**Background**

Our client makes small pneumatic components and sells them through dealers to builders of assembly and test machines. These customers push, stop, clamp and eject small parts where space is tight. They need a compact double-acting pneumatic cylinder with a threaded rod. Dealers will list it as 6 mm bore, 5 mm stroke. A position-sensing version will follow and should share its body section.

**Goals**

- At 6 bar, move a load needing 11.9 N outward and 6.6 N inward; these are 70 % of the theoretical forces.
- Carry 130 g at up to 300 mm/s and stop it at both ends without outside stops. The machine throttles the speed and guides the load.
- Keep the moving parts under 2 g, as many loads weigh only a few grams.
- Let a dealer's workshop change the seals with hand tools.
- Works cost: €12 assembled, at 5,000 a year.

**Constraints**

- Units stand side by side at 15 mm pitch, so air and switch must be reached from the top. Height at most 20 mm; length at most 35 mm, retracted, with rod thread.
- Total mass at most 12 g.
- Air at 2 to 8 bar, ISO 8573-1 class 7:4:4, never oiled; proof pressure 12 bar; −10 to +60 °C.
- Side load at the rod tip up to 1 N.
- Rod end: male M3, taking a 3 mm tapped plate and a standard nut.
- Two M3 air ports for ISO 16030 fittings with 3 mm studs.
- Mounting by two ISO 4762 M3 screws, 7 mm below the rod axis: either along the rod, 7 mm apart with heads at the rod end, or across it, 6 and 16 mm behind the front face.
- The client's drop-in switches need a slot with a 3 mm mouth, 0.8 mm lips and 3.6 mm depth.

**Design reasoning**

**What the load asks of the air**

The 6 mm bore gives 28.3 mm², or 17.0 N at 6 bar. Accelerating 0.132 kg to 300 mm/s within 5 mm takes only about 1.2 N on average. The stops are harder: ½ × 0.132 × 0.3² = 0.0059 J arrives at each end. I design for 0.006 J, and estimate peak blows of 830 N on the outstroke and 530 N on the instroke, still to be tested.

**Fitting everything into a 15 mm pitch**

1. **A block, not a round barrel.** A barrel would need a separate bracket for the two screw patterns. A block contains them. Screw heads at 7 mm pitch span 12.5 mm, so the body is 13 mm wide and leaves 2 mm between neighbours.

2. **Screws below, air and switch above.** The bore axis lies 10 mm above the bottom, which leaves 1.35 mm of metal under the cross holes. Above them, 1.5 mm remains to the 7.7 mm air grooves. Lengthwise and cross holes meet at the same height, so only one pair can be used at a time. A 5.8 mm counterbore would leave 0.1 mm of wall at the side and bottom, so both counterbores open there. They are 2.9 mm deep, and a full-height 3 mm head can stand 0.1 mm proud. On top, the switch slot sits 2.6 mm left of centre and both ports 3 mm right.

3. **An extruded 6061-T6 section.** A steel body would weigh about 24 g against about 8 g, nearly twice the whole allowance. The slot is undercut; extrusion forms it without a cutter, and the sensing version can use the same bar.

4. **One closed end.** The front wall is part of the body. A separate front cover would still fit the 35 mm length, but adds a seal and a fastening, and must be aligned with the bore. At €12 those parts are not worth having. The lengths add up to 19.5 mm: front wall with seal 7.2, stroke 5, piston 2.7, boss 0.8, cover 2.6, circlip 0.6, and 0.6 behind it.

**A rod thin enough to pull, thick enough to stop**

5. **A 4 mm rod.** It leaves 15.7 mm² for the instroke: 9.4 N at 6 bar, of which 70 % is 6.6 N. A 5 mm rod would give only 5.2 N in all. A 3 mm rod would leave no shoulder behind an M3 thread.

6. **Rod and piston in one piece of cold-drawn 303 stainless.** A screwed joint would have to fit inside the 4 mm floor of the piston's seal groove and carry every blow. Solid, the moving parts would weigh 2.4 g. A 2.5 mm hole, 16 mm deep from behind, brings them to 1.8 g and leaves 0.73 mm of wall. At 830 N the drilled rod sees 830 / 7.5 = 111 MPa. The 2.3 mm thread relief sees 830 / 4.15 = 200 MPa before its notch effect, against a yield of at least 400 MPa. The relief is fully rounded because it is the weakest section.

7. **The rod runs directly in the body.** The hole is hard anodised and polished, with a 4.4 mm land and about 0.035 mm of play. With 1 N at the extended tip, the land's front edge carries 1 × 22.4 / 4.4 = 5.1 N. I leave out a bush on cost. The play tilts the piston's rear by 0.035 / 4.4 × 10.2 = 0.08 mm. Its 5.75 mm lands have 0.13 mm of room, so only the seal touches the bore.

**Hard stops that still let air in**

8. **Metal stops.** The piston's front lands on the front wall: 830 N / 5.4 mm² = 154 MPa, against about 240 MPa yield. A 4 mm boss on its back lands on the cover: 530 N / 4.8 mm² = 110 MPa. A 2.5 mm notch right across the front stop and the free ring round the boss admit air. A 1.5 mm notch across the boss leads it on into the rod's hole. Without that notch the boss would cover 12.6 mm², and only 9.4 N would start the outstroke at 6 bar. At 2 bar the instroke starts with (15.7 − 5.4) × 0.2 = 2.1 N.

9. **Ports open into turned grooves.** A small drilling into the bore would put a sharp edge in the piston seal's way during assembly. Instead, each port's flat floor breaks into a groove 7.7 mm in diameter and 0.8 mm wide. The price is 0.33 mm of metal between the floor's corner and the bore, so port depth and bore are both located from the top face.

**Closing a 7 mm hole beside the slot**

10. **A plug cover behind a miniature circlip.** A rolled edge would be cheaper but would prevent seal changes. The smallest DIN 472 ring suits an 8 mm bore, and its groove would leave under 0.3 mm to the slot. A 7 mm ring in a 7.4 mm groove leaves 0.76 mm. The cover carries 34 N at 12 bar. At 530 N, the land behind the ring sees 530 / (π × 7.03 × 0.5 × 0.9) = 53 MPa in shear, the 0.9 allowing for the ring's gap.

11. **A rod seal that holds itself.** Its bead snaps into a 6.2 mm groove. At 12 bar, 14.5 N pushes on 5.6 mm² of shoulder, or 2.6 MPa. A retaining washer would be one more part.

**Making**

- Body: extruded, sawn, bored from the rear and recessed from the front, milled, drilled, tapped, tumbled, hard anodised, and polished on running faces. The rod guide, the bore with its cover seat, and the circlip's bore are cut 0.03 mm large for the coating.
- Piston rod: turned from bar, threaded, drilled, flats and boss notch milled, ground, passivated.
- Rear cover: turned from 6061-T6 bar, tumbled, anodised.
- Bought: polyurethane rod seal with wiper, nitrile piston seal, 4.6 × 0.8 mm nitrile O-ring, stainless circlip.
- There are no cables. Two air hoses connect through the customer's fittings.

**Assembly and service**

1. Wash the pieces; grease the bore, guide, rod and seals for life with silicone-free grease.
2. Snap the rod seal into the front.
3. Stretch the piston seal into its groove. Sleeve the thread and flats, and insert the rod from the rear.
4. Put the O-ring on the cover and push the cover in; a 20° cone leads the O-ring into its seat.
5. Fit the circlip through a tapered sleeve.
6. Cycle at 2 bar, then test both chambers for leaks at 8 bar.

For service, remove the circlip with fine pliers and push the rod inward to drive out the cover.

**Check against the brief**

The model still lacks one thing called for below: a front stop that lets a full load start inward at once.

- Bore and stroke: met, 6 and 5 mm.
- Force at 6 bar: met away from the stops, 17.0 and 9.4 N theoretical, giving 11.9 and 6.6 N at 70 %. Starting a full load outward isn't shown yet: (28.3 − 4.8) × 0.6 = 14.1 N, less an estimated 1.5 N of friction, leaves 12.6 N for the 11.9 N needed, so the seals' breakaway friction has to be measured. Starting it inward is missed at first: until air seeps between the touching faces, (15.7 − 5.4) × 0.6 = 6.2 N, less the same friction, leaves 4.7 N. More notches can't cure this, as the touching face would have to shrink to 2.2 mm², where 830 N makes 377 MPa. A harder face or a softer landing has to be worked out. The start at full load must be tested both ways, and so must the stops, as each notch takes away face that carries the blows.
- 130 g at 300 mm/s: to be tested. The average stresses worked out above stay below yield, but the circlip under 530 N and the fatigue life are unproven. The thread relief is close to its endurance limit at full impact. A load locked against the shoulder relieves it only in part, as the shoulder's flat face is just 1.6 mm² and limits the preload. The relief's life must be worked out from the measured blows, and the circlip's maker asked what load it bears.
- Moving mass: met, 1.8 g against 2 g.
- Total mass: met, under 12 g. The drawn volumes give about 10.2 g, which is also the specified figure; the first lot must be weighed.
- Size: met, 13 × 17.5 × 30 mm retracted, within the 15 mm pitch, 20 mm height and 35 mm length.
- 2 bar start: to be tested; 2.1 N against an estimated 1.5 N of friction is a small margin.
- 8 bar and 12 bar proof: to be tested, above all at the 0.33 mm port walls and at the rod and piston seals, which are rated for 10 bar. Their makers must confirm 12 bar for the proof, or seals rated for it must be chosen.
- −10 to +60 °C with unoiled air: to be tested for friction, wear and icing, as class 4 air may have a dew point of +3 °C. Its moisture can then freeze in the cylinder, so the client must be asked whether users in the cold can supply air of water class 3, with a dew point of −20 °C or lower.
- Side load of 1 N: met for strength; guide wear is to be tested. The relief reaches 0.6 of yield at 240 × 1.19 / 7 = 41 N, so a hard sideways push can bend the stud.
- Rod end: met, 6 mm of full thread for 5.4 mm of plate and nut.
- Ports and switch slot: met. Full thread reaches 3.15 mm deep for the 3 mm studs; the slot has a 3 mm mouth, 0.8 mm lips and 3.6 mm depth. The slot stays empty in this version.
- Screw patterns: met along the rod, with holes 7 mm apart and 7 mm below its axis. Across it, at 6 and 16 mm, met for a cylinder standing alone, but missed for cylinders screwed down one by one at 15 mm pitch: a 3 mm head does not fit the 2 mm gap. Such a row is held by two M3 threaded rods with nuts through all its bodies, with 2 mm spacers between them, at most 6 mm across so that they don't stand out below. Like the mounting screws, these parts belong to the machine, and the data sheet must list them before release. Whether they may replace the ISO 4762 screws there is still to be asked of the client.
- Seal change: possible with hand tools, to be tried. The circlip's lugs have 2.4 mm between them and lose at least 1.2 mm in passing the bore, more if pliers squeeze the ring out of round.
- €12: not costed; pieces, bought parts and assembly must still be priced at 5,000 a year. The closed front, bushless guide, one-piece rod and snap-in seal serve it.

design.py (build123d, millimetres) builds the pieces and their assembly, and ends with product, the parts list, where each made piece names the folder of its shop programs. Its other words: bodies: what moves as one, the first standing still; joins: how the copies of a body hold; joints: a tree, each at 0 in the pose drawn; flexible: thin and springy; stops: copies that meet at the end of a range; order: each copy with the way it comes from, and how far; show: about six seconds of the product at work; stands: false if it is held, hung or bolted down; mounted: what a wall, door or bench holds; yearly: how many are made in a year; spec: the ratings, loads, sizes and flows of such a product; drives: what moves each axis; tools: tool points with their payload.

FILE: design.py
"""Double-acting compact air cylinder, 6 mm bore, 5 mm stroke, male rod thread."""

import math

from build123d import *


# Every piece has its z along the rod, pointing out. Depths run back from the body's front face.

# Ratings
BORE = 6
ROD = 4
STROKE = 5
WORKING_BAR = 6
HIGHEST_BAR = 8
PROOF_BAR = 12
LOAD_SHARE = 0.7  # of the theoretical force, for a moving load
IMPACT = 0.006
PAYLOAD = 0.13  # kg, guided by the machine
MOVING_MASS = 0.0018  # kg
INSTROKE_BLOW = 530  # N, the peak of that impact on the cover
OUTSTROKE_BLOW = 830  # N, and on the front wall

# ISO 261 M3: rod end and air ports
THREAD = 3
PITCH = 0.5
TAP_DRILL = THREAD - PITCH

# Cones that a seal is pushed over
SEAL_ANGLE = 20
SEAL_SLOPE = math.tan(math.radians(SEAL_ANGLE))

# Body: extruded profile
WIDTH = 13
HEIGHT = 17.5
LENGTH = 19.5
AXIS_HEIGHT = 10
TOP = HEIGHT - AXIS_HEIGHT
FLANK_RADIUS = 8
FLANK_HEIGHT = 2.5
CORNER_RADIUS = 0.5
EDGE_BREAK = 0.1

# Body: C-slot for the maker's drop-in proximity switches; this version has no magnet, and it stays empty
SLOT_X = -2.6
SLOT_MOUTH = 3
SLOT_DEPTH = 3.6
SLOT_RADIUS = 1.8
SLOT_TAPER = 7
LIP = 0.8
LIP_RADIUS = 0.2

# Body: mounting for ISO 4762 M3 screws, along or across the rod
MOUNT_HOLE = 3.3
MOUNT_PITCH = 7
MOUNT_DROP = 7
COUNTERBORE = 5.8
COUNTERBORE_DEPTH = 2.9
SIDE_RUNOUT = 30
FOOT_RUNOUT = 40
CROSS_HOLE_DEPTHS = (6, 16)

# Body: M3 air ports, with full thread for the 3 mm stud of an ISO 16030 fitting
PORT_X = 3
PORT_DEPTHS = (8.1, 16.7)
PORT_MOUTH = 3.3
PORT_THREAD = 3.15
TAP_LEAD = 1.5 * PITCH
PORT_TAPPED = PORT_THREAD + TAP_LEAD
PORT_FLOOR = PORT_TAPPED + 1.5 * PITCH

# Body: each port opens into the floor of a turned groove, so that no seal meets the edge of a hole
AIR_GROOVE = 7.7
AIR_GROOVE_WIDTH = 0.8
AIR_NOTCH = 2.5  # right across the front stop, to let air under the piston
AIR_NOTCH_REACH = 2.9
AIR_NOTCH_DEPTH = 0.2

# Body: seal recess, rod guide, bore and cover seat; the running faces are polished to Ra 0.2 after anodising
COAT_ROOM = 0.03  # for the hard anodising, which closes a hole by 0.025
RECESS = 5.6
RECESS_LEAD_IN = 0.35
RECESS_DEPTH = 2.4
CATCH = 6.2  # groove for the rod seal's bead
CATCH_DEPTH = 0.6
CATCH_WIDTH = 0.5
CATCH_RAMP = 0.55  # leads the seal's outer lip out of the groove again
LEAD_IN = 0.3
BORE_LEAD_IN = 0.7
SEAT_LENGTH = 1  # the O-ring's seat has the bore's diameter
SEAT_LEAD_IN = 1  # also the cover's inward stop
CLIP_BORE = 7  # both seals pass it and its groove untouched
CLIP_GROOVE = 7.4  # as deep as for the smallest DIN 472 rings
CLIP_GROOVE_WIDTH = 0.7
CLIP_EDGE = 0.6

# Piston, in one piece with the rod
PISTON = BORE - 0.25  # its lands stay clear of the bore when the rod tilts in its guide
PISTON_LENGTH = 2.7
PISTON_LAND = 1.1  # ahead of the groove; it takes the blow at the end of the outstroke
PISTON_FILLET = 0.3
PISTON_GROOVE = 4
PISTON_GROOVE_WIDTH = 1.1
BOSS = 4
BOSS_LENGTH = 0.8
BOSS_NOTCH = 1.5  # across the boss, to let air into the rod's hole; as deep as the front stop's

# Rear cover
COVER = BORE - 0.04
COVER_HEAD = 6.6
COVER_LENGTH = 2.6
COVER_PLAY = 0.15  # along the bore
COVER_LAND = 0.45
COVER_GROOVE = 4.75
COVER_GROOVE_WIDTH = 1

# Miniature bore circlip; DIN 472 starts at 8, whose groove would leave under 0.3 of wall to the sensor slot
CLIP_THICKNESS = 0.6
CLIP_BACK = 0.9
CLIP_TAPER = 0.15
CLIP_LUG = 1.8
CLIP_GAP = 2.4  # room for the lugs as pliers close the ring
CLIP_EYE = 0.8

# Places along the bore, rod retracted. Air holds the cover on the circlip; its play to the seat's cone lets the circlip in.
CLIP_DEPTH = LENGTH - CLIP_EDGE
SEAT_MOUTH_DEPTH = CLIP_DEPTH - CLIP_GROOVE_WIDTH
SEAT_END_DEPTH = SEAT_MOUTH_DEPTH - SEAT_LEAD_IN
SEAT_DEPTH = SEAT_END_DEPTH - SEAT_LENGTH
BORE_MOUTH_DEPTH = SEAT_DEPTH - AIR_GROOVE_WIDTH
COVER_DEPTH = CLIP_DEPTH - CLIP_THICKNESS - COVER_LENGTH
PISTON_DEPTH = COVER_DEPTH - BOSS_LENGTH - PISTON_LENGTH
WALL_DEPTH = PISTON_DEPTH - STROKE
AIR_GROOVE_DEPTHS = (WALL_DEPTH, BORE_MOUTH_DEPTH)

# The cover's cone, from its inner face
COVER_CONE_START = SEAT_END_DEPTH + COVER_PLAY - (BORE + COAT_ROOM - COVER) / 2 / SEAL_SLOPE - COVER_DEPTH
COVER_CONE_END = COVER_CONE_START + (COVER_HEAD - COVER) / 2 / SEAL_SLOPE

# Piston rod, of cold-drawn bar, ground to Ra 0.2
ROD_GROUND = ROD - 0.03
ROD_OUT = 3
ROD_LENGTH = PISTON_DEPTH + ROD_OUT
STUD_LENGTH = 7.5
TIP = 2.4  # the thread's core stands out as a short plain end
TIP_LENGTH = 0.2
THREAD_CHAMFER = (THREAD - TIP) / 2
RELIEF = 2.3
RELIEF_RADIUS = 0.5
SEAL_LEAD_IN = 0.5
SHOULDER = ROD_GROUND - 2 * SEAL_LEAD_IN * SEAL_SLOPE
FLATS = 3.5  # for a 3.5 mm open-ended spanner
FLATS_LENGTH = 2.5
ROD_HOLE = 2.5  # blind, from the piston's end, for a low moving mass
ROD_HOLE_DEPTH = 16
DRILL_POINT = 118

# Bought seals. The two moving ones are moulded to the maker's sizes
SEAL_SETBACK = 0.1
SEAL_LENGTH = 2.1  # it stops short of the recess's floor, so that air gets behind the lips
SEAL_RIM = 0.25
WIPER_LIP = 0.15
WIPER_GROOVE_DEPTH = 0.55
LIP_PRELOAD = 0.1
OUTER_LIP = 5.75  # smaller than the recess's mouth
PISTON_SEAL_WIDTH = 0.9
PISTON_SEAL_HEIGHT = 1.15  # free section
PISTON_SEAL_WAIST = 0.6
O_RING_BORE = 4.6
O_RING_CORD = 0.8

MOUNT_HOLES = [(side * MOUNT_PITCH / 2, -MOUNT_DROP) for side in (-1, 1)]
FROM_BELOW = (Align.CENTER, Align.CENTER, Align.MIN)
FROM_ABOVE = (Align.CENTER, Align.CENTER, Align.MAX)


def body_profile():
    """The extrusion's section, about the bore's axis."""
    flank_inset = FLANK_RADIUS - math.sqrt(FLANK_RADIUS**2 - FLANK_HEIGHT**2)
    with BuildSketch() as profile:
        with BuildLine():
            side = Polyline((0, -AXIS_HEIGHT), (WIDTH / 2, -AXIS_HEIGHT), (WIDTH / 2, TOP - FLANK_HEIGHT))
            flank = RadiusArc(side @ 1, (WIDTH / 2 - flank_inset, TOP), -FLANK_RADIUS)
            Line(flank @ 1, (0, TOP))
            mirror(about=Plane.YZ)
        make_face()
        fillet([v for v in vertices() if abs(v.X) > 1 and abs(v.Y - (TOP - FLANK_HEIGHT)) > 1], CORNER_RADIUS)

        centre = Vector(SLOT_X, TOP - SLOT_DEPTH + SLOT_RADIUS)
        tangent = Vector(SLOT_RADIUS, 0).rotate(Axis.Z, -SLOT_TAPER)
        under_lip = tangent.X + (TOP - LIP - centre.Y - tangent.Y) * math.tan(math.radians(SLOT_TAPER))
        wall = [(tangent.X, centre.Y + tangent.Y), (under_lip, TOP - LIP), (SLOT_MOUTH / 2, TOP - LIP), (SLOT_MOUTH / 2, TOP + LIP)]
        with BuildLine():
            walls = Polyline(*[(SLOT_X + x, y) for x, y in wall], *[(SLOT_X - x, y) for x, y in reversed(wall)])
            ThreePointArc(walls @ 1, (SLOT_X, TOP - SLOT_DEPTH), walls @ 0)
        make_face(mode=Mode.SUBTRACT)
        fillet([v for v in vertices() if abs(v.X - SLOT_X) < SLOT_RADIUS + LIP / 2 and v.Y > centre.Y], LIP_RADIUS)
    return profile.sketch


def front_profile():
    """What stands of the section beside the two open counterbores."""
    centre = Vector(MOUNT_HOLES[1])
    upper = centre + Vector(0, COUNTERBORE / 2).rotate(Axis.Z, -SIDE_RUNOUT)
    lower = centre + Vector(-COUNTERBORE / 2, 0).rotate(Axis.Z, FOOT_RUNOUT)
    with BuildSketch() as pocket:
        with BuildLine():
            seat = ThreePointArc(upper, centre - Vector(COUNTERBORE / 2, 0), lower)
            to_side = PolarLine(seat @ 0, COUNTERBORE, -SIDE_RUNOUT)
            to_foot = PolarLine(seat @ 1, COUNTERBORE, FOOT_RUNOUT - 90)
            Line(to_side @ 1, to_foot @ 1)
        make_face()
        mirror(about=Plane.YZ)
    with BuildSketch() as front:
        add(body_profile())
        add(pocket.sketch, mode=Mode.SUBTRACT)
        fillet([v for v in vertices() if v.Y < 0 and (abs(v.X) > WIDTH / 2 - 0.01 or v.Y < 0.01 - AXIS_HEIGHT and abs(v.X) > 1)], CORNER_RADIUS)
    return front.sketch


def make_body():
    guide, bore, clip_bore = ((d + COAT_ROOM) / 2 for d in (ROD, BORE, CLIP_BORE))
    catch_end = CATCH_DEPTH + CATCH_WIDTH
    with BuildPart() as body:
        extrude(front_profile(), amount=COUNTERBORE_DEPTH, dir=(0, 0, -1))
        extrude(Pos(Z=-LENGTH) * body_profile(), amount=LENGTH - COUNTERBORE_DEPTH, dir=(0, 0, 1))
        ends = faces().sort_by(Axis.Z)
        chamfer(ends[0].edges() + ends[-1].edges(), EDGE_BREAK)

        # Seal recess with its catch, and rod guide
        with BuildSketch(Plane.XZ):
            with BuildLine():
                Polyline(
                    (0, 0), (RECESS / 2 + RECESS_LEAD_IN * SEAL_SLOPE, 0), (RECESS / 2, -RECESS_LEAD_IN),
                    (RECESS / 2, -CATCH_DEPTH), (CATCH / 2, -CATCH_DEPTH), (CATCH / 2, -catch_end), (RECESS / 2, -catch_end - CATCH_RAMP),
                    (RECESS / 2, -RECESS_DEPTH), (guide + EDGE_BREAK, -RECESS_DEPTH), (guide, -RECESS_DEPTH - EDGE_BREAK),
                    (guide, LEAD_IN - WALL_DEPTH), (guide + LEAD_IN, -WALL_DEPTH), (0, -WALL_DEPTH), close=True)
            make_face()
        revolve(axis=Axis.Z, mode=Mode.SUBTRACT)

        # Bore and cover seat, each behind a cone, and the circlip's bore
        with BuildSketch(Plane.XZ):
            with BuildLine():
                Polyline(
                    (0, -WALL_DEPTH), (bore, -WALL_DEPTH), (bore, BORE_LEAD_IN - BORE_MOUTH_DEPTH), (bore + BORE_LEAD_IN * SEAL_SLOPE, -BORE_MOUTH_DEPTH),
                    (bore + EDGE_BREAK, -SEAT_DEPTH), (bore, -SEAT_DEPTH - EDGE_BREAK), (bore, -SEAT_END_DEPTH), (bore + SEAT_LEAD_IN * SEAL_SLOPE, -SEAT_MOUTH_DEPTH),
                    (clip_bore, -SEAT_MOUTH_DEPTH), (clip_bore, EDGE_BREAK - LENGTH), (clip_bore + EDGE_BREAK, -LENGTH), (0, -LENGTH), close=True)
            make_face()
        revolve(axis=Axis.Z, mode=Mode.SUBTRACT)
        with Locations((0, 0, -CLIP_DEPTH)):
            Cylinder(CLIP_GROOVE / 2, CLIP_GROOVE_WIDTH, align=FROM_BELOW, mode=Mode.SUBTRACT)

        # Air grooves at both ends of the bore, and the notch across the front stop
        with Locations(*[(0, 0, -depth) for depth in AIR_GROOVE_DEPTHS]):
            Cylinder(AIR_GROOVE / 2, AIR_GROOVE_WIDTH, align=FROM_ABOVE, mode=Mode.SUBTRACT)
        with BuildSketch(Plane.XY.offset(-WALL_DEPTH)):
            SlotOverall(2 * AIR_NOTCH_REACH, AIR_NOTCH, rotation=90)
        extrude(amount=AIR_NOTCH_DEPTH, mode=Mode.SUBTRACT)

        # Mounting holes
        with Locations(*[(x, y, -COUNTERBORE_DEPTH) for x, y in MOUNT_HOLES], *[Location((x, y, -LENGTH), (180, 0, 0)) for x, y in MOUNT_HOLES]):
            CounterSinkHole(MOUNT_HOLE / 2, MOUNT_HOLE / 2 + EDGE_BREAK, LENGTH / 2, counter_sink_angle=90)
        with Locations(*[Location((0, -MOUNT_DROP, -depth), (0, 90, 0)) for depth in CROSS_HOLE_DEPTHS]):
            Hole(MOUNT_HOLE / 2)

        # Air ports
        with Locations(*[Location((PORT_X, TOP, -depth), (-90, 0, 0)) for depth in PORT_DEPTHS]):
            CounterSinkHole(THREAD / 2, PORT_MOUTH / 2, PORT_TAPPED, counter_sink_angle=90)
            Hole(TAP_DRILL / 2, PORT_FLOOR)
    return body.part


def make_piston_rod():
    """Rod and piston in one. Origin: the piston's front face, which stops the outstroke."""
    back, end = -PISTON_LENGTH - BOSS_LENGTH, ROD_LENGTH + STUD_LENGTH
    point = ROD_HOLE / 2 / math.tan(math.radians(DRILL_POINT / 2))
    with BuildPart() as rod:
        with BuildSketch(Plane.XZ):
            with BuildLine():
                Polyline((0, back), (BOSS / 2, back), (BOSS / 2, -PISTON_LENGTH),
                         (PISTON / 2 - EDGE_BREAK, -PISTON_LENGTH), (PISTON / 2, EDGE_BREAK - PISTON_LENGTH), (PISTON / 2, -LEAD_IN), (PISTON / 2 - EDGE_BREAK, 0),
                         (ROD_GROUND / 2, 0), (ROD_GROUND / 2, ROD_LENGTH - SEAL_LEAD_IN), (SHOULDER / 2, ROD_LENGTH),
                         (RELIEF / 2 + RELIEF_RADIUS, ROD_LENGTH), (THREAD / 2, ROD_LENGTH + RELIEF_RADIUS),
                         (THREAD / 2, end - TIP_LENGTH - THREAD_CHAMFER), (TIP / 2, end - TIP_LENGTH), (TIP / 2, end), (0, end), close=True)
            make_face()
            fillet(vertices().sort_by_distance((ROD_GROUND / 2, 0, 0))[0], PISTON_FILLET)

            # Seal groove, and a fully rounded thread relief
            with Locations((PISTON_GROOVE / 2, -PISTON_LAND)):
                Rectangle(PISTON, PISTON_GROOVE_WIDTH, align=(Align.MIN, Align.MAX), mode=Mode.SUBTRACT)
            with Locations((RELIEF / 2, ROD_LENGTH)):
                SlotOverall(ROD, 2 * RELIEF_RADIUS, align=(Align.MIN, Align.MIN), mode=Mode.SUBTRACT)
        revolve(axis=Axis.Z)

        # Lightening hole
        with BuildSketch(Plane.XZ):
            with BuildLine():
                Polyline((0, back), (ROD_HOLE / 2 + EDGE_BREAK, back), (ROD_HOLE / 2, back + EDGE_BREAK), (ROD_HOLE / 2, back + ROD_HOLE_DEPTH),
                         (0, back + ROD_HOLE_DEPTH + point), close=True)
            make_face()
        revolve(axis=Axis.Z, mode=Mode.SUBTRACT)

        # Air notch across the boss
        with Locations((0, 0, back)):
            Box(BOSS_NOTCH, BORE, AIR_NOTCH_DEPTH, align=FROM_BELOW, mode=Mode.SUBTRACT)

        # Spanner flats
        with Locations(*[(side * (FLATS + ROD) / 2, 0, ROD_LENGTH - FLATS_LENGTH) for side in (-1, 1)]):
            Box(ROD, ROD, FLATS_LENGTH, align=FROM_BELOW, mode=Mode.SUBTRACT)
    return rod.part


def make_rear_cover():
    """A plug with a conical head, which goes in only one way round. Origin: the inner face."""
    with BuildPart() as cover:
        with BuildSketch(Plane.XZ):
            with BuildLine():
                Polyline((0, 0), (COVER / 2 - EDGE_BREAK, 0), (COVER / 2, -EDGE_BREAK), (COVER / 2, -COVER_CONE_START),
                         (COVER_HEAD / 2, -COVER_CONE_END), (COVER_HEAD / 2, -COVER_LENGTH), (0, -COVER_LENGTH), close=True)
            make_face()
            with Locations((COVER_GROOVE / 2, -COVER_LAND)):
                Rectangle(COVER, COVER_GROOVE_WIDTH, align=(Align.MIN, Align.MAX), mode=Mode.SUBTRACT)
        revolve(axis=Axis.Z)
    return cover.part


def make_rod_seal():
    """Wiper outside, U-cup inside, and a bead that snaps into the recess; the lips are drawn free. Origin: the body's front face."""
    inner, outer = ROD / 2, RECESS / 2
    middle = (inner + outer) / 2
    bead_end = CATCH_DEPTH + SEAL_RIM + CATCH_RAMP
    end = SEAL_SETBACK + SEAL_LENGTH
    lips = end - LEAD_IN
    with BuildPart() as seal:
        with BuildSketch(Plane.XZ):
            with BuildLine():
                Polyline(
                    (inner - LIP_PRELOAD / 2, -SEAL_SETBACK), (inner + WIPER_LIP, -SEAL_SETBACK),
                    (middle - WIPER_LIP / 2, -SEAL_SETBACK - WIPER_GROOVE_DEPTH), (middle + WIPER_LIP / 2, -SEAL_SETBACK - WIPER_GROOVE_DEPTH),
                    (outer - SEAL_RIM, -SEAL_SETBACK), (outer, -SEAL_SETBACK), (outer, -CATCH_DEPTH),
                    (CATCH / 2, -CATCH_DEPTH), (CATCH / 2, -CATCH_DEPTH - SEAL_RIM), (outer, -bead_end),
                    (OUTER_LIP / 2, -lips), (outer - LIP_PRELOAD / 2, -end), (outer - SEAL_RIM, -end),
                    (middle, -bead_end),
                    (inner + SEAL_RIM, -end), (inner + LIP_PRELOAD, -end), (inner - LIP_PRELOAD, -lips),
                    (inner + LIP_PRELOAD / 2, -bead_end), (inner + LIP_PRELOAD / 2, -CATCH_DEPTH), close=True)
            make_face()
        revolve(axis=Axis.Z)
    return seal.part


def make_piston_seal():
    """A narrow double-acting ring of waisted section, drawn with its free height."""
    middle = (PISTON_GROOVE + BORE) / 4
    with BuildPart() as seal:
        with BuildSketch(Plane.XZ):
            with Locations((middle, 0)):
                SlotOverall(PISTON_SEAL_HEIGHT, PISTON_SEAL_WIDTH)
            with Locations(*[(middle, side * (PISTON_SEAL_WAIST + PISTON_SEAL_WIDTH / 2) / 2) for side in (-1, 1)]):
                Circle(PISTON_SEAL_WIDTH / 4, mode=Mode.SUBTRACT)
        revolve(axis=Axis.Z)
    return seal.part


def make_o_ring():
    with BuildPart() as ring:
        Torus((O_RING_BORE + O_RING_CORD) / 2, O_RING_CORD / 2)
    return ring.part


def make_circlip():
    """Drawn sprung into its groove, with the gap downward. Origin: the face that bears on the groove's wall."""
    outer = CLIP_GROOVE / 2
    reach, across = outer - CLIP_LUG + CLIP_EYE, CLIP_GAP / 2 + CLIP_EYE
    turn = math.asin(across / reach)
    with BuildPart() as ring:
        with BuildSketch():
            Circle(outer + CLIP_BACK)
            with Locations((0, -CLIP_TAPER)):
                Circle(outer - CLIP_BACK + CLIP_TAPER, mode=Mode.SUBTRACT)
            with Locations(Rotation(Z=math.degrees(turn))):
                with Locations((-CLIP_GAP / 4, -outer)):
                    Rectangle(2 * CLIP_EYE + CLIP_GAP / 2, 2 * CLIP_LUG)
            mirror(about=Plane.YZ)
            Circle(outer, mode=Mode.INTERSECT)
            Rectangle(CLIP_GAP, CLIP_GROOVE, align=(Align.CENTER, Align.MAX), mode=Mode.SUBTRACT)
            fillet(vertices(), CLIP_TAPER)
            with Locations(*[(side * across, -reach * math.cos(turn)) for side in (-1, 1)]):
                Circle(CLIP_EYE / 2, mode=Mode.SUBTRACT)
        extrude(amount=CLIP_THICKNESS)
    return ring.part


def on_axis(depth):
    """A place on the bore's axis, so far behind the front face."""
    return Location((0, depth, AXIS_HEIGHT), (90, 0, 0))


if __name__ == "__main__":
    assembly = Compound(children=[
        on_axis(0) * make_body(),  # Body-1
        on_axis(0) * make_rod_seal(),  # Rod seal-1
        on_axis(PISTON_DEPTH) * make_piston_rod(),  # Piston rod-1
        on_axis(PISTON_DEPTH + PISTON_LAND + PISTON_GROOVE_WIDTH / 2) * make_piston_seal(),  # Piston seal-1
        on_axis(COVER_DEPTH) * make_rear_cover(),  # Rear cover-1
        on_axis(COVER_DEPTH + COVER_LAND + COVER_GROOVE_WIDTH / 2) * make_o_ring(),  # Cover O-ring-1
        on_axis(CLIP_DEPTH) * make_circlip(),  # Circlip-1
    ])

PUSH_PER_BAR = 0.1 * math.pi * BORE**2 / 4
PULL_PER_BAR = 0.1 * math.pi * (BORE**2 - ROD**2) / 4
SPEED = math.floor(100 * math.sqrt(2 * IMPACT / (PAYLOAD + MOVING_MASS))) * 10  # mm/s
ROD_TIP = [0, -ROD_OUT - STUD_LENGTH, AXIS_HEIGHT]
FRONT, REAR = [0, -1, 0], [0, 1, 0]

product = {
    "name": "Compact air cylinder, double-acting, 6 mm bore, 5 mm stroke",
    "yearly": 5000,
    "pieces": {
        "Body": {"folder": "body", "material": "aluminium 6061-T6", "finish": "anodised aluminium"},
        "Piston rod": {"folder": "piston_rod", "material": "stainless steel 303", "finish": "stainless steel", "threads": [
            {"male": True, "d": THREAD, "pitch": PITCH, "from": [0, 0, ROD_LENGTH + 2 * RELIEF_RADIUS], "to": [0, 0, ROD_LENGTH + STUD_LENGTH - TIP_LENGTH]}]},
        "Rear cover": {"folder": "rear_cover", "material": "aluminium 6061-T6", "finish": "anodised aluminium"},
        "Rod seal": {"bought": f"pneumatic rod seal with wiper {ROD} x {RECESS} x {SEAL_LENGTH}, polyurethane 90 Shore A, 10 bar", "material": "TPU", "finish": "black rubber", "grams": 0.03},
        "Piston seal": {"bought": f"pneumatic piston seal {BORE} x {PISTON_GROOVE} x {PISTON_SEAL_WIDTH}, double-acting, NBR 75 Shore A, 10 bar", "material": "rubber NBR", "finish": "black rubber", "grams": 0.02},
        "Cover O-ring": {"bought": f"ORING {O_RING_BORE}x{O_RING_CORD}", "material": "rubber NBR", "finish": "black rubber"},
        "Circlip": {"bought": f"miniature bore circlip {CLIP_BORE} x {CLIP_THICKNESS}, groove {CLIP_GROOVE} x {CLIP_GROOVE_WIDTH}, stainless", "material": "stainless spring steel 301", "finish": "stainless steel", "grams": 0.08, "flexible": True},
    },
    "bodies": {"housing": ["Body-1", "Rod seal-1", "Rear cover-1", "Cover O-ring-1", "Circlip-1"], "rod": ["Piston rod-1", "Piston seal-1"]},
    "joins": [["Rod seal-1", "Body-1", "snap"]],
    # The rod has no guide against turning: it slides under air and spins freely all round. The range is the slide's.
    "joints": [{"name": "rod", "type": "turn-slide", "on": "housing", "moves": "rod", "at": [0, 0, AXIS_HEIGHT], "axis": FRONT, "range": [0, STROKE]}],
    "stops": [{"joint": "rod.slide", "at": 0, "between": ["Piston rod-1", "Rear cover-1"]},
              {"joint": "rod.slide", "at": STROKE, "between": ["Piston rod-1", "Body-1"]}],
    # Supply: air at 2 to 8 bar from the machine's 5/2 valve, whose exhaust throttles set the speed; no cables, boards or sensors.
    # The rear port extends the rod and the front port retracts it. Rated is at 6 bar, peak at 8, both before friction.
    # They are the instroke's, which hold both ways; the outstroke gives 17 and 22.6 N. At this speed the full payload lands with the rated impact.
    "drives": [{"joint": "rod.slide", "by": ["Body-1", "Piston rod-1"], "rated": round(WORKING_BAR * PULL_PER_BAR, 1), "peak": round(HIGHEST_BAR * PULL_PER_BAR, 1), "speed": SPEED, "brake": False}],
    "tools": [{"on": "Piston rod-1", "at": ROD_TIP, "payload_kg": PAYLOAD}],
    # Bore, rod guide, rod and all three seals are greased for life with silicone-free pneumatic grease before they go together;
    # the rod seal's groove and the piston's hold the reserve. A thin sleeve covers thread and flats on their way through the rod seal.
    "order": [
        {"put": ["Body-1"]},
        {"put": ["Rod seal-1"], "from": FRONT, "travel": 5},
        {"group": "piston and rod", "steps": [
            {"put": ["Piston rod-1"]},
            {"put": ["Piston seal-1"], "from": REAR, "travel": 5}]},
        {"put": ["@piston and rod"], "from": REAR, "travel": 32},
        {"group": "cover", "steps": [
            {"put": ["Rear cover-1"]},
            {"put": ["Cover O-ring-1"], "from": FRONT, "travel": 4}]},
        {"put": ["@cover"], "from": REAR, "travel": 6},
        {"put": ["Circlip-1"], "from": REAR, "travel": 4},
    ],
    "show": [{"move": {"rod.slide": place}, "seconds": seconds} for seconds in (1.6, 0.9, 0.5) for place in (STROKE, 0)],
    # In use it is bolted down by two M3 screws, which belong to the machine.
    "stands": False,
    "mounted": ["Body-1"],
    "spec": {
        "grams": 10.2,
        "size": [ROD_OUT + STUD_LENGTH + LENGTH, WIDTH, HEIGHT],  # as drawn, rod retracted
        "mates": [["Piston rod-1", "M3"], ["Body-1", "M3"], ["Body-1", f"holes {MOUNT_PITCH}"]],
        # Outstroke, then instroke
        "work": [{"drive": "rod.slide", "by": "fluid", "out": "rod.slide", "travel": STROKE, "newtons": round(LOAD_SHARE * WORKING_BAR * per_bar, 1), "rated": round(WORKING_BAR * per_bar, 1)}
                 for per_bar in (PUSH_PER_BAR, PULL_PER_BAR)],
        "loads": [{"in": "Body-1", "bar": PROOF_BAR}, {"on": "Piston rod-1", "newtons": round(HIGHEST_BAR * PUSH_PER_BAR, 1), "way": REAR, "at": ROD_TIP},
                  {"on": "Piston rod-1", "newtons": INSTROKE_BLOW, "way": REAR, "at": ROD_TIP}, {"on": "Piston rod-1", "newtons": OUTSTROKE_BLOW, "way": FRONT, "at": ROD_TIP}],
        # Each flow ends in its chamber, and vents back through the same port.
        "flows": [
            {"of": "air", "bar": HIGHEST_BAR, "in": [PORT_X, PORT_DEPTHS[1], HEIGHT - 1], "out": [0, COVER_DEPTH - BOSS_LENGTH / 2, AXIS_HEIGHT - (BOSS + BORE) / 4], "bore": 0.5},
            {"of": "air", "bar": HIGHEST_BAR, "in": [PORT_X, PORT_DEPTHS[0], HEIGHT - 1], "out": [0, WALL_DEPTH + STROKE / 2, AXIS_HEIGHT - (ROD + BORE) / 4], "bore": 0.5}],
    },
}
